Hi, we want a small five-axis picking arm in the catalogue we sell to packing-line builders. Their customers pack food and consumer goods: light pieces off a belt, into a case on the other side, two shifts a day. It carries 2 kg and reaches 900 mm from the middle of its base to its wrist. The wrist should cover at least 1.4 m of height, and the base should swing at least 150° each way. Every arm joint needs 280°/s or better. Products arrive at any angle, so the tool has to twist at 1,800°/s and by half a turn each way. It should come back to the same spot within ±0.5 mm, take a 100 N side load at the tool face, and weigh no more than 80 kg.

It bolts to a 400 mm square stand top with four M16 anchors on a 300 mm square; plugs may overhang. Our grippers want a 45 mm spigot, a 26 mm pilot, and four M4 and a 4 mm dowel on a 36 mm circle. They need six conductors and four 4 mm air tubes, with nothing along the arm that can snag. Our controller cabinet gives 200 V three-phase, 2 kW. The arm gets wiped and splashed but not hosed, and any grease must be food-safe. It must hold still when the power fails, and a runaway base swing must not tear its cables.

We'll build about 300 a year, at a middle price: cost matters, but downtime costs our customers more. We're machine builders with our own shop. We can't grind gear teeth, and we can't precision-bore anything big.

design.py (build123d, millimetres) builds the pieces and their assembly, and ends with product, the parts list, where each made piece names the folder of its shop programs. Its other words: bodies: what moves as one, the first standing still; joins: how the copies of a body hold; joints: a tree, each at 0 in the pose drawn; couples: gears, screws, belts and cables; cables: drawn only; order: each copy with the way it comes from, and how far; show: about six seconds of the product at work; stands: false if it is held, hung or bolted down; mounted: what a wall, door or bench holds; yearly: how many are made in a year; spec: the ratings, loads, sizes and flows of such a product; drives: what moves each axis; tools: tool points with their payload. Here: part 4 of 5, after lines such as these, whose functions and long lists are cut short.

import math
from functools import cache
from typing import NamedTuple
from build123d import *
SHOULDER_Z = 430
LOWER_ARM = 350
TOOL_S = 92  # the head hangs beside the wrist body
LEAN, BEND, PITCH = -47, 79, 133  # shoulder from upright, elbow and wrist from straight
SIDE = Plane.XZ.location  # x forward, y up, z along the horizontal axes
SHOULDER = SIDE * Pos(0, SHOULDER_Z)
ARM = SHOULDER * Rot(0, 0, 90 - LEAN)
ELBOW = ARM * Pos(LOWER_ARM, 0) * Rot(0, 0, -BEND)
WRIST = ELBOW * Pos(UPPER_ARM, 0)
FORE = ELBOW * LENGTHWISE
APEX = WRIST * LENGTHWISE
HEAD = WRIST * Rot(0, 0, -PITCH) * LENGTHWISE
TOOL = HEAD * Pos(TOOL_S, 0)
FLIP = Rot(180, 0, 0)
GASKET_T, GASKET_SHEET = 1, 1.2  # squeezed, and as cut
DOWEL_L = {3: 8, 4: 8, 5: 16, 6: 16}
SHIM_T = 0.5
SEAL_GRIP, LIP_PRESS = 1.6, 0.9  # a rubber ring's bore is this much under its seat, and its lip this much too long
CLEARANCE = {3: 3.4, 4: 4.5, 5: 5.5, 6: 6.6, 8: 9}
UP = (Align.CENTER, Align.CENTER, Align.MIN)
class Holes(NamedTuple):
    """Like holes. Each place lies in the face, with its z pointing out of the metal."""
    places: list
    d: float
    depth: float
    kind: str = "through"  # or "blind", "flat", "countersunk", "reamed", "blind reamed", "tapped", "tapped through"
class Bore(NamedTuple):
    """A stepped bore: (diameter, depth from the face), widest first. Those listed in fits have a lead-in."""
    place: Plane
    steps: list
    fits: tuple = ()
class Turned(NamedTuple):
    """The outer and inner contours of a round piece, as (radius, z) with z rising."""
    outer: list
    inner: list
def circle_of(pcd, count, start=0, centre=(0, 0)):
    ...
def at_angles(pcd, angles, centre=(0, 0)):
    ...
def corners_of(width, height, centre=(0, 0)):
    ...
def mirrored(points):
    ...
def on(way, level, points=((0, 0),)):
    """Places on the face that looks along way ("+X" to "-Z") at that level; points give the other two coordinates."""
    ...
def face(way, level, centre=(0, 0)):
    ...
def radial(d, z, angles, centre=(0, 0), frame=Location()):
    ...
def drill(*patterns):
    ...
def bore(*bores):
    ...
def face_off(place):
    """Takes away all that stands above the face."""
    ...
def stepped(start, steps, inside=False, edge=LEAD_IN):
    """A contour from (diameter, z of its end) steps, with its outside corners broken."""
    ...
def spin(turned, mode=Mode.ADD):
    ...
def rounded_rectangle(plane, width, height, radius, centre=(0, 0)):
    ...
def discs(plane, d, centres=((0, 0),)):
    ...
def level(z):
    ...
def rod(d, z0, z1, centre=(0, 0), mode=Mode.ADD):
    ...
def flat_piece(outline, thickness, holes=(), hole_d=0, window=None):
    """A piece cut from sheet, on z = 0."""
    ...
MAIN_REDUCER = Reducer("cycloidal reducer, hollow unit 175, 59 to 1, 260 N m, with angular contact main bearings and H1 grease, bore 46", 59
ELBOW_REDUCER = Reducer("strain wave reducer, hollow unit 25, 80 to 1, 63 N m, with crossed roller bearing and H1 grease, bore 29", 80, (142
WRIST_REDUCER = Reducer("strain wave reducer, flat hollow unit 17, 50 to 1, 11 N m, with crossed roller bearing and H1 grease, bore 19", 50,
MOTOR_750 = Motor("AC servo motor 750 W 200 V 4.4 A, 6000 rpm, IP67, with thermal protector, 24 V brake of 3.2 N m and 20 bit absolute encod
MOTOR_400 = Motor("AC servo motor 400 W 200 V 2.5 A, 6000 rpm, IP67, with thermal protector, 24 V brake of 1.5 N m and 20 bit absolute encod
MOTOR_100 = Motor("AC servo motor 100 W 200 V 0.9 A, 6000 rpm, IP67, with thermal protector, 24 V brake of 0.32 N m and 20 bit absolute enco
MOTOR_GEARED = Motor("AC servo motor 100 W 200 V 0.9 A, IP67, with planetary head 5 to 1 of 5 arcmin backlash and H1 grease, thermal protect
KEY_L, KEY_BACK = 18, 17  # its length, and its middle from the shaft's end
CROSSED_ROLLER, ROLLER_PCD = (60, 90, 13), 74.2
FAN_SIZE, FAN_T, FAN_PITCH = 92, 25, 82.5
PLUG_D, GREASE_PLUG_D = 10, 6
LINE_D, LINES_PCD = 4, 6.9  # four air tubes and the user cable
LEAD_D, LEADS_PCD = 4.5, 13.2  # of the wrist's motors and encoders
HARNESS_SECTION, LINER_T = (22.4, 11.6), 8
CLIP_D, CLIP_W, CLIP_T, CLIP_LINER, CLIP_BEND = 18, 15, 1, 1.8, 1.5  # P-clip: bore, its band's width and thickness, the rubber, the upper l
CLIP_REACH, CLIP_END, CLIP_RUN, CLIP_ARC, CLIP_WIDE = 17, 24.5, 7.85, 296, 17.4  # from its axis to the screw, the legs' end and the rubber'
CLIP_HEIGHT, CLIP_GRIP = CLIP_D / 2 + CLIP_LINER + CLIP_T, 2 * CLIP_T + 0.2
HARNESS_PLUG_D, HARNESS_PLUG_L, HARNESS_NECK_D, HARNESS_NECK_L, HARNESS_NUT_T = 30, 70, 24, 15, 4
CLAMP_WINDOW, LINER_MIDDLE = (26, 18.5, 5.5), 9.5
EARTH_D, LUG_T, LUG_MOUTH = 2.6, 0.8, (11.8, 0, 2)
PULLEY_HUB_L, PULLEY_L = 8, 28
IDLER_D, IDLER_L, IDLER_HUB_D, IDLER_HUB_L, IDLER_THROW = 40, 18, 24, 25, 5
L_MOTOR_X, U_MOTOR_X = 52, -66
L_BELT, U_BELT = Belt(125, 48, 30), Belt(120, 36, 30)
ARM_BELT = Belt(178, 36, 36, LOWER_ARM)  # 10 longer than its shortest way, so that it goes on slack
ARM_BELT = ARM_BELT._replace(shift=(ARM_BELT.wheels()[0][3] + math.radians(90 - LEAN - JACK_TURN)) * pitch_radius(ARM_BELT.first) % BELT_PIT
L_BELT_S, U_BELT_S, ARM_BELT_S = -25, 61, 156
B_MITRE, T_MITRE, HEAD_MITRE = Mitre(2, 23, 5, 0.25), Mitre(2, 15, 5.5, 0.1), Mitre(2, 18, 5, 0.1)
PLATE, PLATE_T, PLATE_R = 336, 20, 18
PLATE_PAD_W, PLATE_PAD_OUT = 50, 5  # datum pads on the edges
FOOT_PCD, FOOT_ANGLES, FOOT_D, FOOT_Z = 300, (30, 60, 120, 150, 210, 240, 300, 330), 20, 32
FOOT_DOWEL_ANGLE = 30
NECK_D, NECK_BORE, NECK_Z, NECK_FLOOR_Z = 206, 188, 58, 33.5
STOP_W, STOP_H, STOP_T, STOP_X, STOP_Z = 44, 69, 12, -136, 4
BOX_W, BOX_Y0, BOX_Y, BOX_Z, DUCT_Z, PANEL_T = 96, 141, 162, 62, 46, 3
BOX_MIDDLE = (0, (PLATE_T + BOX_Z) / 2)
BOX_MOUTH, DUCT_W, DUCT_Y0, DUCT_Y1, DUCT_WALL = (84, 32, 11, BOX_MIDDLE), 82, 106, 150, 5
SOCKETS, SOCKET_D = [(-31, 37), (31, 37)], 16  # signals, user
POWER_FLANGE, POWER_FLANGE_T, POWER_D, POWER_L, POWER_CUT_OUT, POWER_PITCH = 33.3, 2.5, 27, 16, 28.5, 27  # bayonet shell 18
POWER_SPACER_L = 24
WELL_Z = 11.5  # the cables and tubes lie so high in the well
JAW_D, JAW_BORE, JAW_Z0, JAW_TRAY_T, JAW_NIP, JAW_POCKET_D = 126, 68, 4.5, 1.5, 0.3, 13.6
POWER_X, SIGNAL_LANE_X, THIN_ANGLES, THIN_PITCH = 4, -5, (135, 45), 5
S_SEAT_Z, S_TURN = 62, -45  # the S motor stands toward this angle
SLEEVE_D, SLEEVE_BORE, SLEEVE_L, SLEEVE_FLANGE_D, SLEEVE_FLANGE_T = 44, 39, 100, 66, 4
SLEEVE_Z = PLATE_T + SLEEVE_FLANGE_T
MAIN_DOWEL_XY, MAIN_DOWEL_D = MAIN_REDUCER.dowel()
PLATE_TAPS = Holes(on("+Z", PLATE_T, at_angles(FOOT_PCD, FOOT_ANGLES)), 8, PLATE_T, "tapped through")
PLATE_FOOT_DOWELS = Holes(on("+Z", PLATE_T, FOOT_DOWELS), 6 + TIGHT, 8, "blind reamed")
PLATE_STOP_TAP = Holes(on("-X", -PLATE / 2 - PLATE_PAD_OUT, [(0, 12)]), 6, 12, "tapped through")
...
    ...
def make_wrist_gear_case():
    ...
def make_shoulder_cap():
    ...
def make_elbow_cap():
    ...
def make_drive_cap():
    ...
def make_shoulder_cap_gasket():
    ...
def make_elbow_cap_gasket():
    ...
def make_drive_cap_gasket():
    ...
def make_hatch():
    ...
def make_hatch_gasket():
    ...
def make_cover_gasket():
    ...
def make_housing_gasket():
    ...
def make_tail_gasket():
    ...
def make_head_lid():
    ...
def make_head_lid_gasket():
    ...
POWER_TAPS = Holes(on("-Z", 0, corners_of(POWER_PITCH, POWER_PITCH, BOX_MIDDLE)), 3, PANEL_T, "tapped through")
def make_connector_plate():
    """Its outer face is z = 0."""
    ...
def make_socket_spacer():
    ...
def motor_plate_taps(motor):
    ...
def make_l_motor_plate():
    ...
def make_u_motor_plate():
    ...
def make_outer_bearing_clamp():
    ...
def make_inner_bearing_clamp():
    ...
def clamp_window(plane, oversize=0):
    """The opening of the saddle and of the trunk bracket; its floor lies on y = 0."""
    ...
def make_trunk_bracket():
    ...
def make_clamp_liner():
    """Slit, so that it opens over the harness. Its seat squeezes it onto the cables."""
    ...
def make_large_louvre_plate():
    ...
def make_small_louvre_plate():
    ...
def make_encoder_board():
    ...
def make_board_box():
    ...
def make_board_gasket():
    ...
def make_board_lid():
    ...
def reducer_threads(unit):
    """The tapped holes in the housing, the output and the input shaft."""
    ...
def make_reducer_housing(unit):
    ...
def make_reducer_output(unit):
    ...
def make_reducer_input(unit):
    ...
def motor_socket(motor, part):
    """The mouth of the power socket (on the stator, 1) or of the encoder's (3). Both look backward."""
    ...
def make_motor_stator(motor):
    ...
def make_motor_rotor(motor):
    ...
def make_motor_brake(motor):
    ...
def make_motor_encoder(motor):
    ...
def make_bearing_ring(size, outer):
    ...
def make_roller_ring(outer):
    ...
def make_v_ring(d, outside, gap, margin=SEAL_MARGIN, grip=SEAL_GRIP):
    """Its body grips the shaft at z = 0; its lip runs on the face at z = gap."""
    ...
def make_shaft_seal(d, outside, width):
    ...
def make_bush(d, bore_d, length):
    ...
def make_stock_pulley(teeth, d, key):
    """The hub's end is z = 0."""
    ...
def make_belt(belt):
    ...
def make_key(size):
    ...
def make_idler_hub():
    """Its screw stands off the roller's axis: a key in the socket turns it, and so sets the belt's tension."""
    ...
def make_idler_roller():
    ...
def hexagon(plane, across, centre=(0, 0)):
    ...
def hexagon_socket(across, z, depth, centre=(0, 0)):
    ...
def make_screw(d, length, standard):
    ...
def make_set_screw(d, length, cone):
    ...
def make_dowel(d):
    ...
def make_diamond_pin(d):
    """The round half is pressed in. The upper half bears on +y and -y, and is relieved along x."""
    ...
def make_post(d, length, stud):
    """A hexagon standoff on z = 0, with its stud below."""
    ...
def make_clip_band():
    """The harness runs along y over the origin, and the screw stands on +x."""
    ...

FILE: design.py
def make_clip_liner():
    """A channel that grips the band's edges."""
    with BuildPart() as liner:
        with BuildSketch(Plane.YZ) as channel:
            with Locations((0, (CLIP_T + CLIP_LINER - 0.8) / 2)):
                Rectangle(CLIP_WIDE, CLIP_T + CLIP_LINER + 0.8)
            with Locations((0, CLIP_T / 2)):
                Rectangle(CLIP_W + 0.1, CLIP_T + 0.1, mode=Mode.SUBTRACT)
            with Locations((0, -0.5)):
                Rectangle(CLIP_W - 4, 1.2, mode=Mode.SUBTRACT)
        extrude(amount=CLIP_RUN)
        revolve(channel.sketch, Axis((0, 0, CLIP_HEIGHT), (0, 1, 0)), CLIP_ARC)
        face_off(face("-Z", 0))
    return liner.part


def fan_threads():
    return Holes(on("+Z", 0, corners_of(FAN_PITCH, FAN_PITCH)), 4, 10)


def make_fan():
    """It hangs below z = 0."""
    with BuildPart() as fan:
        extrude(rounded_rectangle(Plane.XY, FAN_SIZE, FAN_SIZE, 6), -FAN_T)
        rod(FAN_SIZE - 3, -FAN_T, 0, mode=Mode.SUBTRACT)
        rod(36, -FAN_T, -2)
        with Locations((0, 0, -FAN_T), Location((0, 0, -FAN_T), (0, 0, 90))):
            Box(FAN_SIZE - 1, 4, 3, align=UP)
        add([Rot(0, 0, k * 360 / 7) * Pos(29, 0, -11.5) * Rot(35, 0, 0) * Pos(-13, -11, -0.6) * Solid.make_box(26, 22, 1.2) for k in range(7)])
        drill(fan_threads())
    return fan.part


def make_socket():
    """The panel's outer face is z = 0."""
    with BuildPart() as socket:
        spin(Turned(stepped(-14, [(SOCKET_D - 2, -8), (SOCKET_D, 0), (20, 2.5), (SOCKET_D, 11)], edge=0.3), []))
        rod(SOCKET_D - 3, 3, 11, mode=Mode.SUBTRACT)
        with Locations((SOCKET_D / 2 - 1.5, 0, 3)):  # key
            Box(2, 2, 7, align=UP)
    return socket.part


def make_power_socket():
    """The spacer's outer face is z = 0."""
    with BuildPart() as socket:
        add(flat_piece(rounded_rectangle(Plane.XY, POWER_FLANGE, POWER_FLANGE, 3), POWER_FLANGE_T, corners_of(POWER_PITCH, POWER_PITCH), 3.2))
        spin(Turned(stepped(-POWER_L, [(POWER_D, 14)], edge=0.3), []))
        rod(POWER_D - 3, 3, 14, mode=Mode.SUBTRACT)
        with Locations(*[p.location for p in radial(POWER_D, 10, (90, 210, 330))]):  # bayonet pins
            Cylinder(1, 2.4)
        with Locations((0, POWER_D / 2 - 1.5, 3)):  # key
            Box(2, 2, 9, align=UP)
    return socket.part


def make_lock_nut(across, d, thickness):
    return flat_piece(hexagon(Plane.XY, across), thickness, window=discs(Plane.XY, d))


def make_air_inlet():
    """Outside: Rc 1/8, with a hexagon socket behind it. Inside: push-in for 4 mm tube, which passes the tapped hole."""
    with BuildPart() as inlet:
        spin(Turned(stepped(-14, [(9.5, -10), (12, 0), (14, 9.5)], edge=0.3), []))
        bore(Bore(face("+Z", 9.5), [(9.7, 7), (4.2, 24)]))
        hexagon_socket(5, 2.5, 4)
    return inlet.part


def make_tube_seal():
    return flat_piece(discs(Plane.XY, TUBE_SEAL_D + TUBE_SEAL_NIP), TUBE_SEAL_L, circle_of(TUBE_SEAL_PCD, 5), LINE_D)


def make_o_ring(bore_d, cord):
    with BuildPart() as ring:
        Torus((bore_d + cord) / 2, cord / 2)
    return ring.part


def make_circlip():
    inner, lug_w, hole = CIRCLIP_GROOVE / 2, 4, 2
    across = (CIRCLIP_GAP + lug_w) / 2
    with BuildPart() as ring:
        with BuildSketch() as flat:
            with Locations((0, 0.2 * CIRCLIP_B)):
                Circle(inner + 0.8 * CIRCLIP_B)
            with Locations(*mirrored([(across, -0.6 * inner)])):
                Rectangle(lug_w, inner + CIRCLIP_LUG, align=(Align.CENTER, Align.MAX))
            Circle(inner + CIRCLIP_LUG, mode=Mode.INTERSECT)
            Circle(inner, mode=Mode.SUBTRACT)
            Rectangle(CIRCLIP_GAP, inner + 2 * CIRCLIP_LUG, align=(Align.CENTER, Align.MAX), mode=Mode.SUBTRACT)
            fillet(flat.vertices(), 0.15 * CIRCLIP_B)
            with Locations(*mirrored([(across, -math.sqrt((inner + CIRCLIP_LUG - hole) ** 2 - across ** 2))])):
                Circle(hole / 2, mode=Mode.SUBTRACT)
        extrude(amount=CIRCLIP_T)
    return ring.part


def make_filter_mat():
    return flat_piece(discs(Plane.XY, FILTER_D - 0.4), FILTER_T)


def make_harness_plug():
    """The two halves, coupled. The neck at z = 0 is threaded."""
    steps = [(HARNESS_NECK_D, HARNESS_NECK_L), (HARNESS_PLUG_D, HARNESS_PLUG_L - HARNESS_NECK_L), (HARNESS_NECK_D, HARNESS_PLUG_L)]
    return turned_piece(Turned(stepped(0, steps), []))


def make_earth_lug():
    """The wire leaves along +x."""
    with BuildPart() as lug:
        with BuildSketch():
            Circle(4.25)
            Rectangle(7.6, 3.4, align=(Align.MIN, Align.CENTER))
            Circle(2.15, mode=Mode.SUBTRACT)
        extrude(amount=LUG_T)
        with BuildSketch(Plane.YZ.offset(7)):
            with Locations((0, LUG_MOUTH[2])):
                Circle(2)
                Circle(EARTH_D / 2, mode=Mode.SUBTRACT)
        extrude(amount=LUG_MOUTH[0] - 7)
    return lug.part


def make_terminal_block():
    """The resin stands 1 under the box's rim."""
    width, height, depth = TERMINAL_BOX
    with BuildPart() as block:
        extrude(rounded_rectangle(Plane.XY, TERMINAL_PITCH + 10, 10, 2), 4)
        extrude(rounded_rectangle(Plane.XY, width, height, 2), depth)
        extrude(rounded_rectangle(level(depth), width - 3, height - 3, 0.5), -1, mode=Mode.SUBTRACT)
        drill(Holes(on("+Z", 4, [(k * TERMINAL_PITCH / 2, 0) for k in (-1, 1)]), CLEARANCE[4], 4))
    return block.part


def make_cable_saddle():
    with BuildPart() as saddle:
        extrude(clamp_window(Plane.YZ, 1.5), 7, both=True)
        Box(14, CLAMP_PITCH + 12, 1.5, align=UP)
        extrude(clamp_window(Plane.YZ), 7, both=True, mode=Mode.SUBTRACT)
        face_off(face("-Z", 0))
        drill(Holes(on("+Z", 1.5, [(0, k * CLAMP_PITCH / 2) for k in (-1, 1)]), CLEARANCE[5], 1.5))
    return saddle.part


# ================================================================ where the pieces stand
def up(z):
    return Pos(0, 0, z)


def turn(angle):
    return Rot(0, 0, angle)


def point(frame, x=0, y=0, z=0):
    return (frame * Pos(x, y, z)).position


def way(frame, x=0, y=0, z=1):
    return tuple(round(v, 5) for v in point(frame, x, y, z) - frame.position)


WORLD = Location()
FAR_ARM = ARM * FLIP
ARM_FRAMES = ((ARM, BELT_ARM), (FAR_ARM, DRIVE_ARM))
S_UNIT = S_FRAME * up(S_SEAT_Z) * FLIP
S_OUTPUT = up(S_SEAT_Z) * FLIP
S_ROTOR = S_FRAME * Pos(S_CENTRES, 0, S_MOTOR_Z) * FLIP
S_MOTOR = S_ROTOR * turn(180)
L_UNIT = SHOULDER * turn(-90) * up(L_SEAT_S) * FLIP
L_OUTPUT = ARM * up(L_SEAT_S) * FLIP
L_LOOP = SHOULDER * L_BELT.toward(L_MOTOR_X)
L_INPUT, L_SPINDLE = (L_LOOP * p for p in L_BELT.pulleys())
L_PULLEY_AT = L_INPUT * up(L_SEAT_S + MAIN_REDUCER.input[1])
L_FACE_S = L_WEB_S - MOTOR_PLATE_T
L_MOTOR, L_ROTOR, L_MOTOR_PULLEY = SIDE * Pos(*L_MOTOR_XY, L_FACE_S), L_SPINDLE * up(L_FACE_S), L_SPINDLE * up(L_BELT_S - 18)
L_SLEEVE = FAR_ARM * up(L_WEB_Z) * FLIP  # it turns with the arm, and comes out under the cap
U_LOOP = SHOULDER * U_BELT.toward(U_MOTOR_X)
JACK, U_SPINDLE = (U_LOOP * p for p in U_BELT.pulleys())
U_MOTOR, U_ROTOR, U_MOTOR_PULLEY = SIDE * Pos(*U_MOTOR_XY, U_WEB_S), U_SPINDLE * up(U_WEB_S), U_SPINDLE * up(U_BELT_S - 18)
JACK_PULLEYS = (JACK * up(U_BELT_S + 18) * FLIP, JACK * up(ARM_BELT_S - 18))
U_UNIT, U_OUTPUT = ARM * Pos(LOWER_ARM, 0, U_SEAT_S) * FLIP, ELBOW * up(U_SEAT_S) * FLIP
U_INPUT = ARM * ARM_BELT.pulleys()[-1]
U_PULLEY_AT = U_INPUT * up(U_SEAT_S + ELBOW_REDUCER.input[1])
IDLER = ARM * Pos(HATCH_X, IDLER_Y, BELT_ARM.pad)
TRUNNION_AT = ELBOW * up(FAR_BOSS[1]) * FLIP * turn(90)
OUTER_CLAMP_AT, INNER_CLAMP_AT = FAR_ARM * Pos(LOWER_ARM, 0, ROLLER_Z) * FLIP, TRUNNION_AT * up(TRUNNION_STEP + CROSSED_ROLLER[2])
B_MOTOR, T_MOTOR = (FORE * Pos(*xy, CASE_Z0) * turn(-90) for xy in (B_MOTOR_XY, T_MOTOR_XY))
B_SPINDLE, T_SPINDLE = FORE * Pos(*B_MOTOR_XY) * turn(-90), FORE * Pos(*T_MOTOR_XY) * turn(90)
DRIVERS = APEX * FLIP
CROSS_TURN = 180 + 3.5 * 360 / T_MITRE.teeth  # a gap meets the pinion's tooth
B_INPUT, CROSS = WRIST * turn(180 + 180 / B_MITRE.teeth), WRIST * turn(CROSS_TURN)
B_UNIT, B_OUTPUT = WRIST * up(B_SEAT_S), WRIST * turn(-PITCH) * up(B_SEAT_S)
CROSS_END = CROSS * up(TOOL_S) * FLIP
SPINDLE = TOOL * turn(180 + (CROSS_TURN + PITCH) % (360 / HEAD_MITRE.teeth) + 2.5 * 360 / HEAD_MITRE.teeth)
LID_AT = HEAD * LID_PLACE.location
GRILLE_AT = SIDE * Pos(0, GRILLE_Y, COVER_FACE_S)
VENT_PLACE = SIDE * Plane((VENT_X, *VENT_AT), (0, 0, -1), (1, 0, 0)).location
FANS = (SIDE * Pos(*FAN_XY, COVER_FACE_S - COVER_ROOF_T), VENT_PLACE)
BOARD_BOX_AT = SIDE * Pos(*BOARD_XY, L_WEB_S) * Rot(0, 180, 0)
BOARD_AT = BOARD_BOX_AT * up(BOARD_Z)
TERMINALS = SIDE * Pos(*TERMINAL_XY, L_WEB_S) * FLIP
PANEL = SIDE * up(-BOX_Y - PANEL_T)
SPACER_AT = PANEL * Pos(*BOX_MIDDLE) * FLIP
STOP_AT = SIDE * Pos(STOP_X, STOP_Z, -STOP_T / 2)
SADDLE = FAR_ARM * Pos(HATCH_X, 0, DRIVE_ARM.pad)
TRUNK_BRACKET = SIDE * Pos(TRUNK_X, TRUNK_FLOOR_Y, L_WEB_S + WEB_T)
CLIP_POST = FORE * Pos(*CLIP_POST_XY, CASE_Z0) * FLIP
CLIP_SEATS = (SIDE * Pos(RISER_X - CLIP_REACH, RISER_CLIP_Y, U_WEB_S - WEB_T) * Rot(0, 180, 0), CLIP_POST * up(CLIP_POST_L) * turn(-90))
CLIPS = [seat * Pos(-CLIP_REACH, 0) for seat in CLIP_SEATS]
# The arm harness parts in the turret, so that the shoulder's belt can be changed: the leads at one plug, the user lines at another and four unions
UNIONS, UNION_L, USER_PLUG_L = [Pos(x, y, 188) for x, y in circle_of(18.8, 5, 90, (-14, -48))], 32, 44
HARNESS_PLUG = face("+Y", -L_WEB_S - WEB_T - HARNESS_NECK_L, (RISER_X, HARNESS_PLUG_Y)).location
TUBE_SEAL = TOOL * turn(BEND + PITCH - 90) * up(TUBE_SEAL_Z)
# name: body, and the place with the way the wire leaves
EARTH_LUGS = {name: (body, frame * tap.places[0].location * turn(angle)) for name, body, frame, tap, angle in (
    ("Base", "base", WORLD, NECK_EARTH_TAP, -90), ("Turret", "turret", SIDE, TURRET_EARTH_TAP, 90), ("Lower arm", "lower arm", FAR_ARM, DRIVE_ARM_EARTH_TAP, -90),
    ("Upper arm", "upper arm", FORE, CASE_EARTH_TAP, 180), ("Housing", "turret", SIDE, HOUSING_EARTH_TAP, 90))}


class Screws(NamedTuple):
    """Like screws of one joint. Each place is under a head, or on top of a set screw."""
    body: str
    d: int
    length: int
    places: list
    standard: str = "ISO4762"


def over(frame, holes, grip=0):
    return [frame * place.location * up(grip) for place in holes.places]


def hub_screw(frame, d, key, z, length):
    """A set screw that bears on the key."""
    return frame * radial(2 * (key_floor(d, key) + key + length), z, [0])[0].location


def cone_screws(body, frame, taps, shaft_d):
    """Their cones seat in the shaft's holes."""
    return Screws(body, 4, LOCK_L, over(frame, taps, shaft_d / 2 - LOCK_TIP + LOCK_L - math.hypot(*tuple(taps.places[0].origin)[:2])), "ISO4027")


def grease_plugs(body, frame, holes):
    return Screws(body, GREASE_PLUG_D, 6, over(frame, holes), "ISO4026")


CAP_GRIP = CAP_T + GASKET_T
SCREWS = {
    "Foot screw": Screws("base", 8, 25, over(WORLD, PLATE_TAPS, FOOT_Z - PLATE_T)),
    "S output screw": Screws("base", 8, 25, over(WORLD, NECK_OUTPUT_HOLES)),
    "S sleeve screw": Screws("base", 4, 10, over(WORLD, NECK_SLEEVE_TAPS, SLEEVE_FLANGE_T), "ISO10642"),
    "Cable jaw screw": Screws("base", 4, 25, over(WORLD, JAW_HOLES), "ISO10642"),
    "Connector plate screw": Screws("base", 4, 10, over(WORLD, NECK_BOX_TAPS, PANEL_T)),
    "Power socket screw": Screws("base", 3, 30, over(PANEL, POWER_TAPS, POWER_SPACER_L + POWER_FLANGE_T)),
    "Stop set screw": Screws("base", 6, 12, over(WORLD, PLATE_STOP_TAP, 12 - (PLATE / 2 + PLATE_PAD_OUT + STOP_X - STOP_W / 2)), "ISO4026"),
    "Neck plug": Screws("base", 8, 10, over(WORLD, NECK_PLUG)),
    "S reducer screw": Screws("turret", 6, 25, over(SIDE, TURRET_S_TAPS, MAIN_REDUCER.flange[1])),
    "S gear screw": Screws("S input", 4, 16, over(S_FRAME, S_GEAR_HOLES)),
    "S gear case screw": Screws("turret", 5, 40, over(S_FRAME, S_LID_HOLES)),
    "S motor screw": Screws("turret", 6, 20, over(S_FRAME, S_LID_TAPS, MOTOR_750.flange[0])),
    "S grease plug": grease_plugs("turret", S_FRAME, S_CASE_LEVEL),
    "S pinion set screw": Screws("S rotor", 5, 6, [hub_screw(S_FRAME * Pos(S_CENTRES, 0), *MOTOR_750.shaft[::2], S_PINION_TAP.places[0].origin.Z, 6)], "ISO4026"),
    "L reducer screw": Screws("turret", 6, 25, over(SIDE, TURRET_L_TAPS, MAIN_REDUCER.flange[1])),
    "L output screw": Screws("lower arm", 8, 25, over(FAR_ARM, DRIVE_ARM_HOLES)),
    "L pulley screw": Screws("L input", 4, 25, over(L_PULLEY_AT, L_PULLEY_HOLES)),
    "L sleeve screw": Screws("lower arm", 4, 12, over(FAR_ARM, DRIVE_ARM_SLEEVE_TAPS, SLEEVE_FLANGE_T), "ISO10642"),
    "L motor screw": Screws("turret", 6, 14, over(L_MOTOR * up(MOTOR_PLATE_T) * FLIP, motor_plate_taps(MOTOR_750), MOTOR_750.flange[0])),
    "L plate screw": Screws("turret", 6, 14, over(SIDE, TURRET_L_PLATE_TAPS, MOTOR_PLATE_T)),
    "L pulley set screw": Screws("L rotor", 4, 4, [hub_screw(L_MOTOR_PULLEY, *MOTOR_750.shaft[::2], PULLEY_HUB_L / 2, 4)], "ISO4026"),
    "U motor screw": Screws("turret", 5, 12, over(U_MOTOR * up(MOTOR_PLATE_T) * FLIP, motor_plate_taps(MOTOR_400), MOTOR_400.flange[0])),
    "U plate screw": Screws("turret", 6, 14, over(SIDE, TURRET_U_PLATE_TAPS, MOTOR_PLATE_T)),
    "U pulley set screw": Screws("U rotor", 4, 4, [hub_screw(U_MOTOR_PULLEY, *MOTOR_400.shaft[::2], PULLEY_HUB_L / 2, 4)], "ISO4026"),
    "Jack pulley set screw": Screws("jack shaft", 4, 4, [hub_screw(p, JACK_D, 6, PULLEY_HUB_L / 2, 4) for p in JACK_PULLEYS], "ISO4026"),
    "Jack housing screw": Screws("turret", 6, 16, over(SHOULDER, JACK_HOUSING_COUNTERBORES, -JACK_HOUSING_COUNTERBORES.depth)),
    "Board screw": Screws("turret", 3, 8, over(SIDE, TURRET_BOARD_TAPS, BOARD_BOX_H + BOARD_GASKET_T + CAP_T)),
    "Terminal screw": Screws("turret", 4, 12, over(SIDE, TURRET_TERMINAL_TAPS, 4)),
    "Trunk bracket screw": Screws("turret", 5, 12, [p * FLIP for p in over(SIDE, TURRET_TRUNK_TAPS, -WEB_T - BRACKET_T)]),
    "Riser clip screw": Screws("turret", 6, 10, [CLIP_SEATS[0] * up(CLIP_GRIP)]),
    "Elbow clip screw": Screws("upper arm", 6, 10, [CLIP_SEATS[1] * up(CLIP_GRIP)]),
    **{f"{name} earth screw": Screws(body, 4, 8, [lug * up(LUG_T)]) for name, (body, lug) in EARTH_LUGS.items()},
    "Cover screw": Screws("turret", 5, 16, over(SIDE, TURRET_COVER_TAPS, GASKET_T + COVER_FLANGE_T)),
    "Housing screw": Screws("turret", 6, 130, over(SIDE, HOUSING_COUNTERBORES, -HOUSING_COUNTERBORES.depth)),
    "End cover screw": Screws("turret", 6, 150, over(SIDE * up(END_S), END_COUNTERBORES, -END_COUNTERBORES.depth)),
    "Large louvre screw": Screws("turret", 4, 8, over(SIDE, COVER_GRILLE_TAPS, LOUVRE_T), "ISO7380"),
    "Large louvre side screw": Screws("turret", 3, 6, over(SIDE, COVER_SIDE_TAPS, LOUVRE_T), "ISO7380"),
    "Small louvre screw": Screws("turret", 4, 8, over(SIDE, HOUSING_VENT_TAPS, LOUVRE_T), "ISO7380"),
    "Cover fan screw": Screws("turret", 4, 10, over(SIDE, COVER_FAN_COUNTERBORES, -COVER_FAN_COUNTERBORES.depth), "ISO7380"),
    "Housing fan screw": Screws("turret", 4, 10, over(FANS[1], fan_threads(), LOUVRE_T), "ISO7380"),
    "Turret plug": Screws("turret", PLUG_D, 6, [p for holes in TURRET_PLUGS for p in over(SIDE, holes)], "ISO4026"),
    "U reducer screw": Screws("lower arm", 4, 16, over(ARM, BELT_ARM_TAPS, ELBOW_REDUCER.flange[1])),
    "U pulley screw": Screws("U input", 3, 25, over(U_PULLEY_AT, U_PULLEY_HOLES)),
    "Idler screw": Screws("lower arm", 6, 35, over(ARM, BELT_ARM_IDLER_TAP, IDLER_HUB_L)),
    "Saddle screw": Screws("lower arm", 5, 8, over(FAR_ARM, DRIVE_ARM_CLAMP_TAPS, 1.5)),
    "Outer clamp screw": Screws("lower arm", 5, 20, over(OUTER_CLAMP_AT, OUTER_CLAMP_HOLES), "ISO10642"),
    "Inner clamp screw": Screws("upper arm", 4, 16, over(INNER_CLAMP_AT, INNER_CLAMP_HOLES), "ISO10642"),
    "Cap screw": Screws("lower arm", 4, 8, [p for frame, side in ARM_FRAMES for holes in (cap_taps(side), hatch_taps(side)) for p in over(frame, holes, CAP_GRIP)]),
    "U output screw": Screws("upper arm", 4, 16, over(U_OUTPUT, reducer_threads(ELBOW_REDUCER)[1], ELBOW_OUTPUT_HOLES.depth)),
    "Trunnion screw": Screws("upper arm", 5, 20, over(TRUNNION_AT, TRUNNION_HOLES), "ISO10642"),
    "Root screw": Screws("upper arm", 5, 16, over(FORE, ELBOW_ROOT_TAPS, ROOT_FLANGE_T)),
    "Tail screw": Screws("upper arm", 6, 70, over(FORE, TAIL_SEATS[0], -TAIL_SEATS[0].depth)),
    "Long tail screw": Screws("upper arm", 6, 80, over(FORE, TAIL_SEATS[1], -TAIL_SEATS[1].depth)),
    "Elbow plug": Screws("upper arm", PLUG_D, 6, [p * up(-sunk) for p, sunk in zip(over(FORE, ELBOW_PLUGS), (0, 6))], "ISO4026"),
    "Case grease plug": grease_plugs("upper arm", FORE, CASE_PORTS),
    "Wrist grease plug": grease_plugs("upper arm", APEX, WRIST_PORTS),
    "Head grease plug": grease_plugs("head", HEAD, HEAD_PORTS),
    "Wrist case screw": Screws("upper arm", 5, 50, over(FORE, CASE_HOLES)),
    "Wrist case plug": Screws("upper arm", 5, 5, over(FORE, CASE_KEY_HOLE, -0.2), "ISO4026"),
    "Wrist motor screw": Screws("upper arm", 4, 12, over(FORE, CASE_MOTOR_TAPS, MOTOR_100.flange[0])),
    "Tip screw": Screws("upper arm", 4, 16, over(APEX, WRIST_FOOT_TAPS, TIP_FLANGE_T)),
    "B reducer screw": Screws("upper arm", 3, 12, over(APEX, WRIST_REDUCER_TAPS, WRIST_REDUCER.flange[1])),
    "B pinion set screw": Screws("B rotor", 3, 3, over(B_SPINDLE, B_PINION_TAP, -0.75), "ISO4026"),
    "T pinion set screw": Screws("T rotor", 3, 3, over(T_SPINDLE, T_PINION_TAP, -1), "ISO4026"),
    "B gear set screw": cone_screws("B tube", FORE * turn(B_MESH), B_GEAR_TAPS, B_TUBE[0]),
    "Liner cap screw": Screws("upper arm", 3, 8, over(FORE, LINER_CAP_HOLES)),

    "B tube set screw": Screws("B tube", 4, 4, over(DRIVERS, B_DRIVER_TAPS, 1), "ISO4026"),
    "T tube set screw": Screws("T tube", 3, 3, over(DRIVERS, T_DRIVER_TAPS, 1.4), "ISO4026"),
    "B wheel set screw": Screws("B input", 4, 6, over(B_INPUT, B_WHEEL_TAPS, -1.5), "ISO4026"),
    "Carrier screw": Screws("upper arm", 3, 25, over(WRIST, CARRIER_HOLES)),
    "Wrist guide screw": Screws("upper arm", 3, 16, over(WRIST, WRIST_GUIDE_HOLES)),
    "B output screw": Screws("head", 3, 10, over(HEAD, HEAD_OUTPUT_HOLES)),
    "Head guide screw": Screws("head", 3, 10, over(TOOL, HEAD_GUIDE_HOLES)),
    "Nose screw": Screws("head", 4, 10, over(HEAD, HEAD_NOSE_TAPS, NOSE_T), "ISO7380"),
    "Lid screw": Screws("head", 3, 8, over(HEAD, HEAD_LID_TAPS, LID_T + GASKET_T), "ISO7380"),
}

LID_PINS = over(S_FRAME, S_LID_DOWELS, S_CASE_Z - S_LID_Z + 2)
# name: its diameter, and for each the body and the copy that it is pressed into, and the place of its middle
DOWELS = {
    "Foot dowel": (6, [("base", "Base plate-1", over(WORLD, PLATE_FOOT_DOWELS)[0])]),
    "Foot diamond pin": (6, [("base", "Base plate-1", over(WORLD, PLATE_FOOT_DOWELS)[1] * turn(FOOT_DOWEL_ANGLE))]),
    "Output dowel": (MAIN_DOWEL_D, [(body, link, frame * Pos(*MAIN_DOWEL_XY, MAIN_REDUCER.output[1]) * FLIP) for body, link, frame in (("base", "Base neck-1", S_OUTPUT), ("lower arm", "Drive arm-1", L_OUTPUT))]),
    "Lid dowel": (5, [("turret", "S gear lid-1", LID_PINS[0])]),
    "Lid diamond pin": (5, [("turret", "S gear lid-1", LID_PINS[1] * FLIP * turn(90))]),
    "Arm dowel": (4, [("upper arm", "Elbow housing-1", over(FORE, ELBOW_OUTPUT_DOWEL)[0] * turn(90)), ("upper arm", "Elbow housing-1", over(FORE, ELBOW_ROOT_DOWEL)[0] * turn(ROOT_DOWEL_ANGLE)),
                      ("upper arm", "Wrist body-1", over(APEX, WRIST_FOOT_DOWEL)[0] * turn(-TIP_DOWEL_ANGLE))]),
    "Head dowel": (3, [("head", "Wrist head-1", over(HEAD, HEAD_DOWEL)[0] * turn(90))]),
}
DIAMOND_PINS = ("Foot diamond pin", "Output dowel", "Lid diamond pin", "Arm dowel", "Head dowel")  # their lands stand across the line to the round dowel or the pilot

# size: for each bearing its place, then the body and the copy that hold its inner ring, and those of its outer ring
BEARINGS = {
    "6004": [(SHOULDER * up(s), "jack shaft", "Jack shaft-1", "turret", "Jack housing-1") for s in JACK_BEARINGS_S],
    "6816": [(SHOULDER * up(HUB_BEARING_S), "turret", "Jack housing-1", "lower arm", "Belt arm-1")],
    "6808": [(FORE * up(CASE_Z1), "B tube", "B gear-1", "upper arm", "Forearm-1")],
    "6806": [*[(DRIVERS * up(z), "B tube", "B bevel pinion-1", "upper arm", "Pinion cartridge-1") for z in CARTRIDGE_BEARINGS], (FORE * up(CASE_FLOOR_Z - 7), "T tube", "T gear-1", "upper arm", "Wrist gear case-1")],
    "6804": [(DRIVERS * up(MITRE_BEARING_Z), "T tube", "T bevel pinion-1", "B tube", "B bevel pinion-1")],
    "6704": [(DRIVERS * up(TAIL_BEARING_Z), "T tube", "T bevel pinion-1", "B tube", "B bevel pinion-1")],
    "6803": [(WRIST * up(MITRE_BEARING_Z), "cross shaft", "Cross shaft-1", "upper arm", "Cross bearing carrier-1"), (WRIST * up(B_OUTPUT_S), "cross shaft", "Cross shaft-1", "head", "Wrist head-1")],
    "6805": [(TOOL * up(z), "tool", "Tool flange-1", "head", "Nose plate-1") for z in TOOL_BEARINGS_Z],
}
PRESSED_ON_SHAFT = ("6004", "6816", "6808", "6806")  # the others are pressed into their housings


def screws(name):
    s = SCREWS[name]
    shape = make_set_screw(s.d, s.length, s.standard == "ISO4027") if s.standard in ("ISO4026", "ISO4027") else make_screw(s.d, s.length, s.standard)
    return copies(shape, s.places)


def dowels(name):
    d, fitted = DOWELS[name]
    return copies(make_diamond_pin(d) if name in DIAMOND_PINS else make_dowel(d), [place * up(-DOWEL_L[d] / 2) for *_, place in fitted])


def rings(size, outer):
    return copies(make_bearing_ring(size, outer), [b[0] for b in BEARINGS[size]])


def copies(shape, places):
    return [place * shape for place in places]


def key_at(frame, d, key, z):
    return frame * Pos(key_floor(d, key), 0, z)


def motor_key(frame, motor):
    return key_at(frame, *motor.shaft[::2], motor.shaft[1] - KEY_BACK)


def on_arms(x, lift, frames=ARM_FRAMES):
    return [frame * Pos(x, 0, side.seat() + lift) for frame, side in frames]


if __name__ == "__main__":
    assembly = Compound(children=[
        WORLD * make_base_plate(),  # Base plate-1
        WORLD * make_base_neck(),  # Base neck-1
        PANEL * make_connector_plate(),  # Connector plate-1
        STOP_AT * make_stop_blade(),  # Stop blade-1
        SPACER_AT * make_socket_spacer(),  # Socket spacer-1
        SPACER_AT * up(POWER_SPACER_L) * make_power_socket(),  # Power socket-1
        PANEL * Pos(*SOCKETS[0]) * FLIP * make_socket(),  # Signal socket-1
        PANEL * Pos(*SOCKETS[1]) * FLIP * make_socket(),  # User socket-1
        *copies(make_lock_nut(19, SOCKET_D, 3), [PANEL * Pos(x, z, PANEL_T) * turn(30) for x, z in SOCKETS]),  # Socket nut
        *copies(make_air_inlet(), over(WORLD, PLATE_AIR)),  # Air inlet
        WORLD * make_upper_cable_jaw(),  # Upper cable jaw-1
        WORLD * make_lower_cable_jaw(),  # Lower cable jaw-1
        *copies(make_cable_sleeve(), [up(SLEEVE_Z), L_SLEEVE]),  # Cable sleeve
        SIDE * make_turret(),  # Turret-1
        up(COLLAR_Y) * FLIP * make_v_ring(SPIGOT_D, 202, COLLAR_Y - NECK_Z),  # S gap seal-1
        *copies(make_reducer_housing(MAIN_REDUCER), [S_UNIT, L_UNIT]),  # Main reducer housing
        *copies(make_reducer_output(MAIN_REDUCER), [S_OUTPUT, L_OUTPUT]),  # Main reducer output
        *copies(make_reducer_input(MAIN_REDUCER), [S_UNIT, L_INPUT * up(L_SEAT_S) * FLIP]),  # Main reducer input shaft
        S_FRAME * make_s_gear_case(),  # S gear case-1
        S_FRAME * make_s_gear_lid(),  # S gear lid-1
        SIDE * face("+X", GREASE_PIPE[2], (GREASE_Z, 0)).location * make_bush(*GREASE_PIPE[:2], GREASE_PIPE[3] - GREASE_PIPE[2]),  # Grease pipe-1
        up(S_LID_Z - S_SEAL[2]) * make_shaft_seal(*S_SEAL),  # Sleeve seal-1
        S_FRAME * make_s_gear(),  # S gear-1
        S_FRAME * Pos(S_CENTRES, 0) * make_s_pinion(),  # S pinion-1
        *copies(make_motor_stator(MOTOR_750), [S_MOTOR, L_MOTOR]),  # Motor 750 W stator
        *copies(make_motor_rotor(MOTOR_750), [S_ROTOR, L_ROTOR]),  # Motor 750 W rotor
        *copies(make_motor_brake(MOTOR_750), [S_MOTOR, L_MOTOR]),  # Motor 750 W brake
        *copies(make_motor_encoder(MOTOR_750), [S_MOTOR, L_MOTOR]),  # Motor 750 W encoder
        *copies(make_key(6), [motor_key(S_ROTOR, MOTOR_750), motor_key(L_ROTOR, MOTOR_750), *[key_at(JACK, JACK_D, 6, s) for s in JACK_KEYS_S]]),  # Key
        L_MOTOR * make_l_motor_plate(),  # L motor plate-1
        L_MOTOR_PULLEY * make_stock_pulley(L_BELT.second, *MOTOR_750.shaft[::2]),  # L motor pulley-1
        L_PULLEY_AT * make_l_reducer_pulley(),  # L reducer pulley-1
        L_LOOP * up(L_BELT_S) * make_belt(L_BELT),  # L belt-1
        SHOULDER * up(L_SEAT_S) * FLIP * make_v_ring(MAIN_REDUCER.flange[0], L_SEAL_D, L_SEAL_Z + L_SEAT_S, 0),  # Drive gap seal-1
        U_MOTOR * make_motor_stator(MOTOR_400),  # Motor 400 W stator-1
        U_ROTOR * make_motor_rotor(MOTOR_400),  # Motor 400 W rotor-1
        U_MOTOR * make_motor_brake(MOTOR_400),  # Motor 400 W brake-1
        U_MOTOR * make_motor_encoder(MOTOR_400),  # Motor 400 W encoder-1
        motor_key(U_ROTOR, MOTOR_400) * make_key(5),  # Small key-1
        U_MOTOR * make_u_motor_plate(),  # U motor plate-1
        U_MOTOR_PULLEY * make_stock_pulley(U_BELT.second, *MOTOR_400.shaft[::2]),  # U motor pulley-1
        U_LOOP * up(U_BELT_S) * make_belt(U_BELT),  # U belt-1
        SHOULDER * make_jack_housing(),  # Jack housing-1
        JACK * make_jack_shaft(),  # Jack shaft-1
        *copies(make_stock_pulley(U_BELT.first, JACK_D, 6), JACK_PULLEYS),  # Jack pulley
        SHOULDER * up(HUB_S) * make_v_ring(JACK_FLANGE_D, BELT_ARM.hubs[0][0] - 1, BELT_ARM.hubs[0][1] - HUB_S),  # Shoulder gap seal-1
        BOARD_AT * make_encoder_board(),  # Encoder board-1
        BOARD_BOX_AT * make_board_box(),  # Board box-1
        *copies(make_post(3, BOARD_POSTS[0], POST_STUD), over(SIDE, TURRET_BOARD_TAPS, BOARD_BOX_FLOOR)),  # Board post
        *copies(make_post(3, BOARD_POSTS[1], POST_STUD), over(SIDE, TURRET_BOARD_TAPS, BOARD_Z + BOARD_T)),  # Lid post
        BOARD_BOX_AT * up(BOARD_BOX_H) * make_board_gasket(),  # Board gasket-1
        BOARD_BOX_AT * up(BOARD_BOX_H + BOARD_GASKET_T) * make_board_lid(),  # Board lid-1
        TERMINALS * make_terminal_block(),  # Motor terminals-1
        TRUNK_BRACKET * make_trunk_bracket(),  # Trunk bracket-1
        *copies(make_clamp_liner(), [TRUNK_BRACKET * up((BRACKET_T - LINER_T) / 2), SADDLE * Plane.YZ.location * up(-LINER_T / 2)]),  # Clamp liner
        CLIP_POST * make_post(6, CLIP_POST_L, CLIP_POST_STUD),  # Clip post-1
        *copies(make_clip_band(), CLIPS),  # Harness clip
        *copies(make_clip_liner(), CLIPS),  # Harness clip liner
        HARNESS_PLUG * make_harness_plug(),  # Harness plug-1
        HARNESS_PLUG * up(HARNESS_NECK_L - BRACKET_T - HARNESS_NUT_T) * turn(30) * make_lock_nut(HARNESS_PLUG_D, HARNESS_NECK_D, HARNESS_NUT_T),  # Harness plug nut-1
        UNIONS[0] * make_bush(10, LINE_D, USER_PLUG_L),  # User line plug-1
        *copies(make_bush(9, LINE_D, UNION_L), UNIONS[1:]),  # Tube union
        *copies(make_earth_lug(), [lug for _, lug in EARTH_LUGS.values()]),  # Earth lug
        SIDE * up(COVER_SEAT_S) * make_cover_gasket(),  # Cover gasket-1
        SIDE * make_motor_cover(),  # Motor cover-1
        GRILLE_AT * make_large_louvre_plate(),  # Large louvre plate-1
        SIDE * Pos(*FAN_XY, COVER_FACE_S - FILTER_T + 1) * make_filter_mat(),  # Filter mat-1
        SIDE * up(HOUSING_S0) * make_housing_gasket(),  # Housing foot gasket-1
        SIDE * up(END_S) * make_housing_gasket(),  # Housing gasket-1
        SIDE * make_motor_housing(),  # Motor housing-1
        SIDE * up(END_S) * make_end_cover(),  # End cover-1
        VENT_PLACE * make_small_louvre_plate(),  # Small louvre plate-1
        *copies(make_fan(), FANS),  # Fan
        FAR_ARM * make_drive_arm(),  # Drive arm-1
        ARM * make_belt_arm(),  # Belt arm-1
        ARM * up(ARM_BELT_S) * make_belt(ARM_BELT),  # Arm belt-1
        IDLER * make_idler_hub(),  # Idler hub-1
        IDLER * up(ARM_BELT_S - BELT_ARM.pad - IDLER_L / 2) * make_idler_roller(),  # Idler roller-1
        SADDLE * make_cable_saddle(),  # Cable saddle-1
        *copies(make_shoulder_cap_gasket(), on_arms(0, 0)[:1]),  # Shoulder cap gasket
        *copies(make_shoulder_cap(), on_arms(0, GASKET_T)[:1]),  # Shoulder cap
        *copies(make_drive_cap_gasket(), on_arms(0, 0)[1:]),  # Drive cap gasket
        *copies(make_drive_cap(), on_arms(0, GASKET_T)[1:]),  # Drive cap
        *copies(make_elbow_cap_gasket(), on_arms(LOWER_ARM, 0)),  # Elbow cap gasket
        *copies(make_elbow_cap(), on_arms(LOWER_ARM, GASKET_T)),  # Elbow cap
        *copies(make_hatch_gasket(), on_arms(HATCH_X, 0)),  # Hatch gasket
        *copies(make_hatch(), on_arms(HATCH_X, GASKET_T)),  # Hatch
        U_UNIT * make_reducer_housing(ELBOW_REDUCER),  # U reducer housing-1
        U_OUTPUT * make_reducer_output(ELBOW_REDUCER),  # U reducer output-1
        U_INPUT * up(U_SEAT_S) * FLIP * make_reducer_input(ELBOW_REDUCER),  # U reducer input shaft-1
        U_PULLEY_AT * make_u_reducer_pulley(),  # U reducer pulley-1
        ELBOW * up(BELT_ARM.hubs[1][1]) * FLIP * make_v_ring(U_SPIGOT_D, NEAR_BOSS[0], BELT_ARM.hubs[1][1] - NEAR_BOSS[1]),  # Elbow gap seal-1
        FORE * make_elbow_housing(),  # Elbow housing-1
        TRUNNION_AT * make_trunnion(),  # Trunnion-1
        TRUNNION_AT * make_v_ring(TRUNNION_FLANGE_D, DRIVE_ARM.hubs[1][0] - 1, DRIVE_ARM.hubs[1][1] + FAR_BOSS[1]),  # Trunnion gap seal-1
        TRUNNION_AT * up(TRUNNION_STEP) * make_roller_ring(False),  # Elbow bearing inner-1
        TRUNNION_AT * up(TRUNNION_STEP) * make_roller_ring(True),  # Elbow bearing outer-1
        OUTER_CLAMP_AT * make_outer_bearing_clamp(),  # Outer bearing clamp-1
        INNER_CLAMP_AT * make_inner_bearing_clamp(),  # Inner bearing clamp-1
        FORE * up(TAIL_FOOT_Z) * make_tail_gasket(),  # Tail gasket-1
        FORE * make_tail_cover(),  # Tail cover-1
        FORE * make_forearm(),  # Forearm-1
        FORE * make_wrist_gear_case(),  # Wrist gear case-1
        B_MOTOR * make_motor_stator(MOTOR_100),  # B motor stator-1
        B_SPINDLE * up(CASE_Z0) * make_motor_rotor(MOTOR_100),  # B motor rotor-1
        B_MOTOR * make_motor_brake(MOTOR_100),  # B motor brake-1
        B_MOTOR * make_motor_encoder(MOTOR_100),  # B motor encoder-1
        T_MOTOR * make_motor_stator(MOTOR_GEARED),  # T motor stator-1
        T_SPINDLE * up(CASE_Z0) * make_motor_rotor(MOTOR_GEARED),  # T motor rotor-1
        T_MOTOR * make_motor_brake(MOTOR_GEARED),  # T motor brake-1
        T_MOTOR * make_motor_encoder(MOTOR_GEARED),  # T motor encoder-1
        B_SPINDLE * make_b_pinion(),  # B pinion-1
        T_SPINDLE * make_t_pinion(),  # T pinion-1
        FORE * turn(B_MESH) * make_b_gear(),  # B gear-1
        FORE * turn(T_MESH) * make_t_gear(),  # T gear-1
        FORE * make_b_tube(),  # B tube-1
        FORE * turn(T_MESH) * make_t_tube(),  # T tube-1
        FORE * make_hose_liner(),  # Hose liner-1
        FORE * make_liner_cap(),  # Liner cap-1
        DRIVERS * make_pinion_cartridge(),  # Pinion cartridge-1
        DRIVERS * make_b_bevel_pinion(),  # B bevel pinion-1
        DRIVERS * make_t_bevel_pinion(),  # T bevel pinion-1
        APEX * make_wrist_body(),  # Wrist body-1
        B_UNIT * make_reducer_housing(WRIST_REDUCER),  # B reducer housing-1
        B_OUTPUT * make_reducer_output(WRIST_REDUCER),  # B reducer output-1
        B_INPUT * up(B_SEAT_S) * make_reducer_input(WRIST_REDUCER),  # B reducer input shaft-1
        B_INPUT * make_b_bevel_wheel(),  # B bevel wheel-1
        WRIST * make_cross_bearing_carrier(),  # Cross bearing carrier-1
        CROSS * make_cross_shaft(),  # Cross shaft-1
        B_UNIT * make_v_ring(WRIST_REDUCER.flange[0], WRIST_D, HEAD_HUB_S - B_SEAT_S),  # Wrist gap seal-1
        HEAD * make_wrist_head(),  # Wrist head-1
        DRIVERS * up(MITRE_SHOULDER) * make_bush(23, 20.05, SHIM_T),  # Pinion shim-1
        *copies(make_bush(20, 17.05, SHIM_T), [WRIST * up(MITRE_SHOULDER), WRIST * up(HEAD_WALL_S)]),  # Mitre shim
        TOOL * up(HEAD_SHOULDER - SHIM_T) * make_bush(24, 17.05, SHIM_T),  # Tool shim-1
        *copies(make_head_bevel_gear(), [CROSS_END, SPINDLE]),  # Head bevel gear
        TOOL * make_nose_plate(),  # Nose plate-1
        TOOL * up(TOOL_SEAL_Z) * make_shaft_seal(*TOOL_SEAL),  # Tool seal-1
        SPINDLE * make_tool_flange(),  # Tool flange-1
        SPINDLE * up(TOOL_BEARINGS_Z[0] - CIRCLIP_T) * make_circlip(),  # Tool circlip-1
        TUBE_SEAL * make_tube_seal(),  # Tube seal-1
        WRIST * make_wrist_hose_guide(),  # Wrist hose guide-1
        TOOL * make_head_hose_guide(),  # Head hose guide-1
        WRIST * up(TOOL_S - sum(GUIDE_GROOVE[1:]) / 2) * make_o_ring(*GUIDE_RING),  # Guide O-ring-1
        TOOL * up(GUIDE_SEAL_Z + GUIDE_SEAL_GAP) * FLIP * make_v_ring(GUIDE_D, GUIDE_SEAL_D, GUIDE_SEAL_GAP, margin=0, grip=SEAL_GRIP / 2),  # Guide gap seal-1
        LID_AT * make_head_lid_gasket(),  # Head lid gasket-1
        LID_AT * up(GASKET_T) * make_head_lid(),  # Head lid-1
        *rings("6004", False),  # Bearing 6004 inner
        *rings("6004", True),  # Bearing 6004 outer
        *rings("6816", False),  # Bearing 6816 inner
        *rings("6816", True),  # Bearing 6816 outer
        *rings("6808", False),  # Bearing 6808 inner
        *rings("6808", True),  # Bearing 6808 outer
        *rings("6806", False),  # Bearing 6806 inner
        *rings("6806", True),  # Bearing 6806 outer
        *rings("6804", False),  # Bearing 6804 inner
        *rings("6804", True),  # Bearing 6804 outer
        *rings("6704", False),  # Bearing 6704 inner
        *rings("6704", True),  # Bearing 6704 outer
        *rings("6803", False),  # Bearing 6803 inner
        *rings("6803", True),  # Bearing 6803 outer
        *rings("6805", False),  # Bearing 6805 inner
        *rings("6805", True),  # Bearing 6805 outer
        *dowels("Foot dowel"),  # Foot dowel
        *dowels("Foot diamond pin"),  # Foot diamond pin
        *dowels("Output dowel"),  # Output dowel
        *dowels("Lid dowel"),  # Lid dowel
        *dowels("Lid diamond pin"),  # Lid diamond pin
        *dowels("Arm dowel"),  # Arm dowel
        *dowels("Head dowel"),  # Head dowel
        *screws("Foot screw"),  # Foot screw
        *screws("S output screw"),  # S output screw
        *screws("S sleeve screw"),  # S sleeve screw
        *screws("Cable jaw screw"),  # Cable jaw screw
        *screws("Connector plate screw"),  # Connector plate screw
        *screws("Power socket screw"),  # Power socket screw
        *screws("Stop set screw"),  # Stop set screw
        *screws("Neck plug"),  # Neck plug
        *screws("S reducer screw"),  # S reducer screw
        *screws("S gear screw"),  # S gear screw
        *screws("S gear case screw"),  # S gear case screw
        *screws("S motor screw"),  # S motor screw
        *screws("S grease plug"),  # S grease plug
        *screws("S pinion set screw"),  # S pinion set screw
        *screws("L reducer screw"),  # L reducer screw
        *screws("L output screw"),  # L output screw
        *screws("L pulley screw"),  # L pulley screw
        *screws("L sleeve screw"),  # L sleeve screw
        *screws("L motor screw"),  # L motor screw
        *screws("L plate screw"),  # L plate screw
        *screws("L pulley set screw"),  # L pulley set screw
        *screws("U motor screw"),  # U motor screw
        *screws("U plate screw"),  # U plate screw
        *screws("U pulley set screw"),  # U pulley set screw
        *screws("Jack pulley set screw"),  # Jack pulley set screw
        *screws("Jack housing screw"),  # Jack housing screw
        *screws("Board screw"),  # Board screw
        *screws("Terminal screw"),  # Terminal screw
        *screws("Trunk bracket screw"),  # Trunk bracket screw
        *screws("Riser clip screw"),  # Riser clip screw
        *screws("Elbow clip screw"),  # Elbow clip screw
        *screws("Base earth screw"),  # Base earth screw
        *screws("Turret earth screw"),  # Turret earth screw
        *screws("Lower arm earth screw"),  # Lower arm earth screw
        *screws("Upper arm earth screw"),  # Upper arm earth screw
        *screws("Housing earth screw"),  # Housing earth screw
        *screws("Cover screw"),  # Cover screw
        *screws("Housing screw"),  # Housing screw
        *screws("End cover screw"),  # End cover screw
        *screws("Large louvre screw"),  # Large louvre screw
        *screws("Large louvre side screw"),  # Large louvre side screw
        *screws("Small louvre screw"),  # Small louvre screw
        *screws("Cover fan screw"),  # Cover fan screw
        *screws("Housing fan screw"),  # Housing fan screw
        *screws("Turret plug"),  # Turret plug
        *screws("U reducer screw"),  # U reducer screw
        *screws("U pulley screw"),  # U pulley screw
        *screws("Idler screw"),  # Idler screw
        *screws("Saddle screw"),  # Saddle screw
        *screws("Outer clamp screw"),  # Outer clamp screw
        *screws("Inner clamp screw"),  # Inner clamp screw
        *screws("Cap screw"),  # Cap screw
        *screws("U output screw"),  # U output screw
        *screws("Trunnion screw"),  # Trunnion screw
        *screws("Root screw"),  # Root screw
        *screws("Tail screw"),  # Tail screw
        *screws("Long tail screw"),  # Long tail screw
        *screws("Elbow plug"),  # Elbow plug
        *screws("Case grease plug"),  # Case grease plug
        *screws("Wrist grease plug"),  # Wrist grease plug
        *screws("Head grease plug"),  # Head grease plug
        *screws("Wrist case screw"),  # Wrist case screw
        *screws("Wrist case plug"),  # Wrist case plug
        *screws("Wrist motor screw"),  # Wrist motor screw
        *screws("Tip screw"),  # Tip screw
        *screws("B reducer screw"),  # B reducer screw
        *screws("B pinion set screw"),  # B pinion set screw
        *screws("T pinion set screw"),  # T pinion set screw
        *screws("B gear set screw"),  # B gear set screw
        *screws("Liner cap screw"),  # Liner cap screw
        *screws("B tube set screw"),  # B tube set screw
        *screws("T tube set screw"),  # T tube set screw
        *screws("B wheel set screw"),  # B wheel set screw
        *screws("Carrier screw"),  # Carrier screw
        *screws("Wrist guide screw"),  # Wrist guide screw

        *screws("B output screw"),  # B output screw
        *screws("Head guide screw"),  # Head guide screw
        *screws("Nose screw"),  # Nose screw
        *screws("Lid screw"),  # Lid screw
    ])


# ================================================================ cables
def route(d, finish, corners):
    """A cable along (body, point) corners, rounded to a little over three diameters, or to the radius that follows the point."""
    through = []
    for k, (body, here, *radius) in enumerate(corners):
        before = (here - corners[k - 1][1]).normalized() if k else None
        after = (corners[k + 1][1] - here).normalized() if k + 1 < len(corners) else None
        if before is None or after is None:
            stations = [(here, after if before is None else before)]
        else:
            reach = (radius[0] if radius else 3.15 * d) * math.tan(math.radians(before.get_angle(after)) / 2)
            stations = [(here - before * reach, before), (here + after * reach, after)] if reach > 1 else [(here, after)]
        through += [[body, [round(v, 2) for v in p], [round(v, 4) for v in heading]] for p, heading in stations]
    return {"d": d, "finish": finish, "through": through}


def run(body, frame, *points):
    return [(body, point(frame, *p)) for p in points]


def strand(trunk, offset):
    """The corners of one cable in a bundle; offset is its place across the first stretch."""
    corners = []
    for k, (body, here, *radius) in enumerate(trunk):
        if 0 < k < len(trunk) - 1:
            before, after = (here - trunk[k - 1][1]).normalized(), (trunk[k + 1][1] - here).normalized()
            mitre = (before + after).normalized()
            corners.append((body, here + offset - before * (offset.dot(mitre) / before.dot(mitre)), *[r - offset.dot(after) for r in radius]))
            offset = offset - mitre * (2 * offset.dot(mitre))
        else:
            corners.append((body, here + offset))
    return corners


def turret(*points):
    return run("turret", WORLD, *points)


def upper_arm(*points):
    return run("upper arm", FORE, *points)


# The harness is gripped three times: by the clip on the riser, by the saddle in the drive arm, and by the clip in the elbow housing.
# 480 lie free between the first two (250 degrees a metre at the shoulder's limits), and 610 between the last two, with a loose turn
# under the elbow's cap that opens and closes like a clock spring. It is laid in with the forearm straight, and is of torsion cable (360 degrees a metre).
HARNESS_Z, RISER_Y = DRIVE_ARM.pad + LINER_MIDDLE, WEB_T + CLIP_HEIGHT - U_WEB_S
ELBOW_LOOP = [(-45, 40), (19, 46), (46, 19), (46, -19), (19, -45), (-30, -45), (-43, -22.5), (-30, 0), (0, 0)]
ACROSS, SQUARE = Vector(way(ARM, 1, 0, 0)), Vector(way(ARM, 0, 1, 0))
RISER = turret((0, 0, SHOULDER_Z), (0, -15, SHOULDER_Z), (RISER_X, RISER_Y, RISER_CLIP_Y + 25))  # from the shoulder's axis down
TO_UNIONS, TO_PLUG = turret((RISER_X, RISER_Y, RISER_CLIP_Y - 19), (RISER_X, -48, 235)), turret((RISER_X, RISER_Y, HARNESS_PLUG_Y), tuple(HARNESS_PLUG.position))
SHOULDER_TRUNK = RISER[:1] + run("lower arm", FAR_ARM, (0, 0, 129))
ARM_TRUNK = [*SHOULDER_TRUNK, *run("lower arm", FAR_ARM, (46, 0, 129), (70, 0, HARNESS_Z), (HATCH_X + 25, 0, HARNESS_Z), *[(LOWER_ARM + x, y, HARNESS_Z) for x, y in ELBOW_LOOP]), *upper_arm((0, 0, 0))]
# The user lines are held in the flange's insert and next by the clip in the elbow housing. Between them 1170 lie free, 535 of them in a sleeved loop
# between the wrist's motors: T and B together twist them by 420 degrees at most, or 360 a metre. Each can be drawn out alone.
USER_LOOP = [(68, 0, 0), (68, 0, -32), (46, 0, -58), (46, 0, -128), (-42, 0, -128), (-42, -62, -128), (-42, -62, 30), (-42, 0, 30), (0, 0, 30)]
WRIST_TRUNK = [*[(*corner, GUIDE_R) for corner in upper_arm(*USER_LOOP)], *upper_arm((0, 0, TIP_Z)), ("upper arm", point(WRIST), GUIDE_R), ("head", point(TOOL), GUIDE_R), *run("head", TOOL, (0, 0, GUIDE_SEAL_Z))]


def through_arm(start, place, trunk, flat=None):
    """One strand from inside the turret. place: where it lies in the round bundle; flat: where it lies in the flat one in the drive arm."""
    round_offset, flat_offset = (ACROSS * along + SQUARE * across for along, across in (place, flat or place))
    onward = [b if a[0] == "lower arm" else a for a, b in zip(strand(trunk, round_offset), strand(trunk, flat_offset))]
    return strand(RISER + start, round_offset)[:0:-1] + onward[1:]


def from_board(plug, y):
    x, z = BOARD_PLUGS[plug]
    return run("turret", BOARD_AT, (x, z, 9), (x, z, y + L_WEB_S - BOARD_Z))


def from_terminal(lead, y):
    return run("turret", TERMINALS, (*TERMINAL_LEADS[lead], TERMINAL_BOX[2]), (*TERMINAL_LEADS[lead], y + L_WEB_S))


def to_socket(body, frame, motor, part, lead):
    mouth = motor_socket(motor, part)
    return run(body, frame, tuple(mouth - Vector(0, 0, lead)), tuple(mouth))


def base(*points):
    return run("base", WORLD, *points)


def through_jaws(side, lane):
    """A thin line from its lane in the duct round the well and through its way in the jaws. side: 0 on the left; lane: -1 is the inmost."""
    angle, hand = THIN_ANGLES[side], 2 * side - 1
    corners = [(hand * THIN_LANE_X, DUCT_Y0 + 2), (hand * THIN_LANE_X, 82), *[at_angles(d, [angle])[0] for d in (JAW_D + 36, JAW_BORE - 14)]]
    return strand(base(*[(x, y, WELL_Z) for x, y in corners]), Vector(hand * lane * THIN_PITCH, 0, 0))


def user_line(k, start, finish, end):
    """An air tube or the user cable: from the base to its union, then through every joint and out of the tool flange."""
    x, y = circle_of(LINES_PCD, 5, USER_RISER[2], USER_RISER[:2])[k]
    union = UNIONS[k]
    rise = start + base((x, y, WELL_Z), (x, y, 90)) + turret((x, y, 135)) + run("turret", union, (0, 0, -10), (0, 0, 0))
    top = UNION_L if k else USER_PLUG_L
    onward = run("turret", union, (0, 0, top), (0, 0, top + 9)) + through_arm(TO_UNIONS, circle_of(LINES_PCD, 5, 90)[k], ARM_TRUNK + WRIST_TRUNK)[1:]
    x, y = min(circle_of(TUBE_SEAL_PCD, 5), key=lambda hole: (point(TUBE_SEAL, *hole) - onward[-1][1]).length)
    onward += run("tool", TUBE_SEAL, (x, y, 0), (x, y, TOOL_Z + 4 - TUBE_SEAL_Z))
    return [route(LINE_D, finish, rise), route(LINE_D, finish, onward + run("tool", TOOL, *end))]


def to_lug(name, lead):
    x, y, z = LUG_MOUTH
    return run(*EARTH_LUGS[name], (x + lead, y, z), (x, y, z))


def earth_wire(*corners):
    return route(EARTH_D, EARTH_COLOUR, [c for part in corners for c in part])


def air_start(x):
    inlet_y = PLATE / 2 + PLATE_PAD_OUT - 14
    return base((x, inlet_y, WELL_Z), (x, DUCT_Y1 - 6, WELL_Z)) + through_jaws(x > 0, -(abs(x) < THIN_LANE_X))


def arm_lead(d, finish, start, strand_corners, *end):
    """A lead up to the back of the harness plug, and from its front on through the arm."""
    x, y, z = strand_corners[0][1]
    behind = start[-1][1].Y
    return [route(d, finish, start + turret((x, behind, z), (x, y + HARNESS_PLUG_L, z))), route(d, finish, strand_corners + [c for part in end for c in part])]


def wrist_lead(angle, flat, start, bend, socket):
    trunk = ARM_TRUNK + upper_arm((70, 0, 0))
    return arm_lead(LEAD_D, "black rubber", start, through_arm(TO_PLUG, at_angles(LEADS_PCD, [angle])[0], trunk, flat), upper_arm(bend), socket)


def fan_leads(trunk):
    return [route(FAN_WIRE_D, finish, strand(trunk, Vector(k * FAN_WIRE_PITCH / 2, 0, 0))) for k, finish in ((1, "red rubber"), (-1, "black rubber"))]


def from_socket(x, z, back_y, lead):
    """From the back of a socket to where it turns down into the duct."""
    return base((x, back_y, z), (x, back_y - lead, z))


USER_RISER, THIN_LANE_X = (0, -12.5, 18), 27  # the user lines rise there, turned by that angle; the middle lane of three on each side of the duct
SOCKET_BACK_Y, POWER_BACK_Y = BOX_Y + PANEL_T - 14, BOX_Y + PANEL_T + POWER_SPACER_L - POWER_L
(SIGNAL_X, SOCKET_Z), (USER_X, _) = SOCKETS
EARTH_COLOUR = "#a8c020 rubber"
AIR_COLOURS, AIR_ENDS = ("black plastic", "black plastic", "blue plastic", "blue plastic"), ((-14, -6, 112), (-13, -16, 112), (-7, -32, 112), (12, -24, 104))
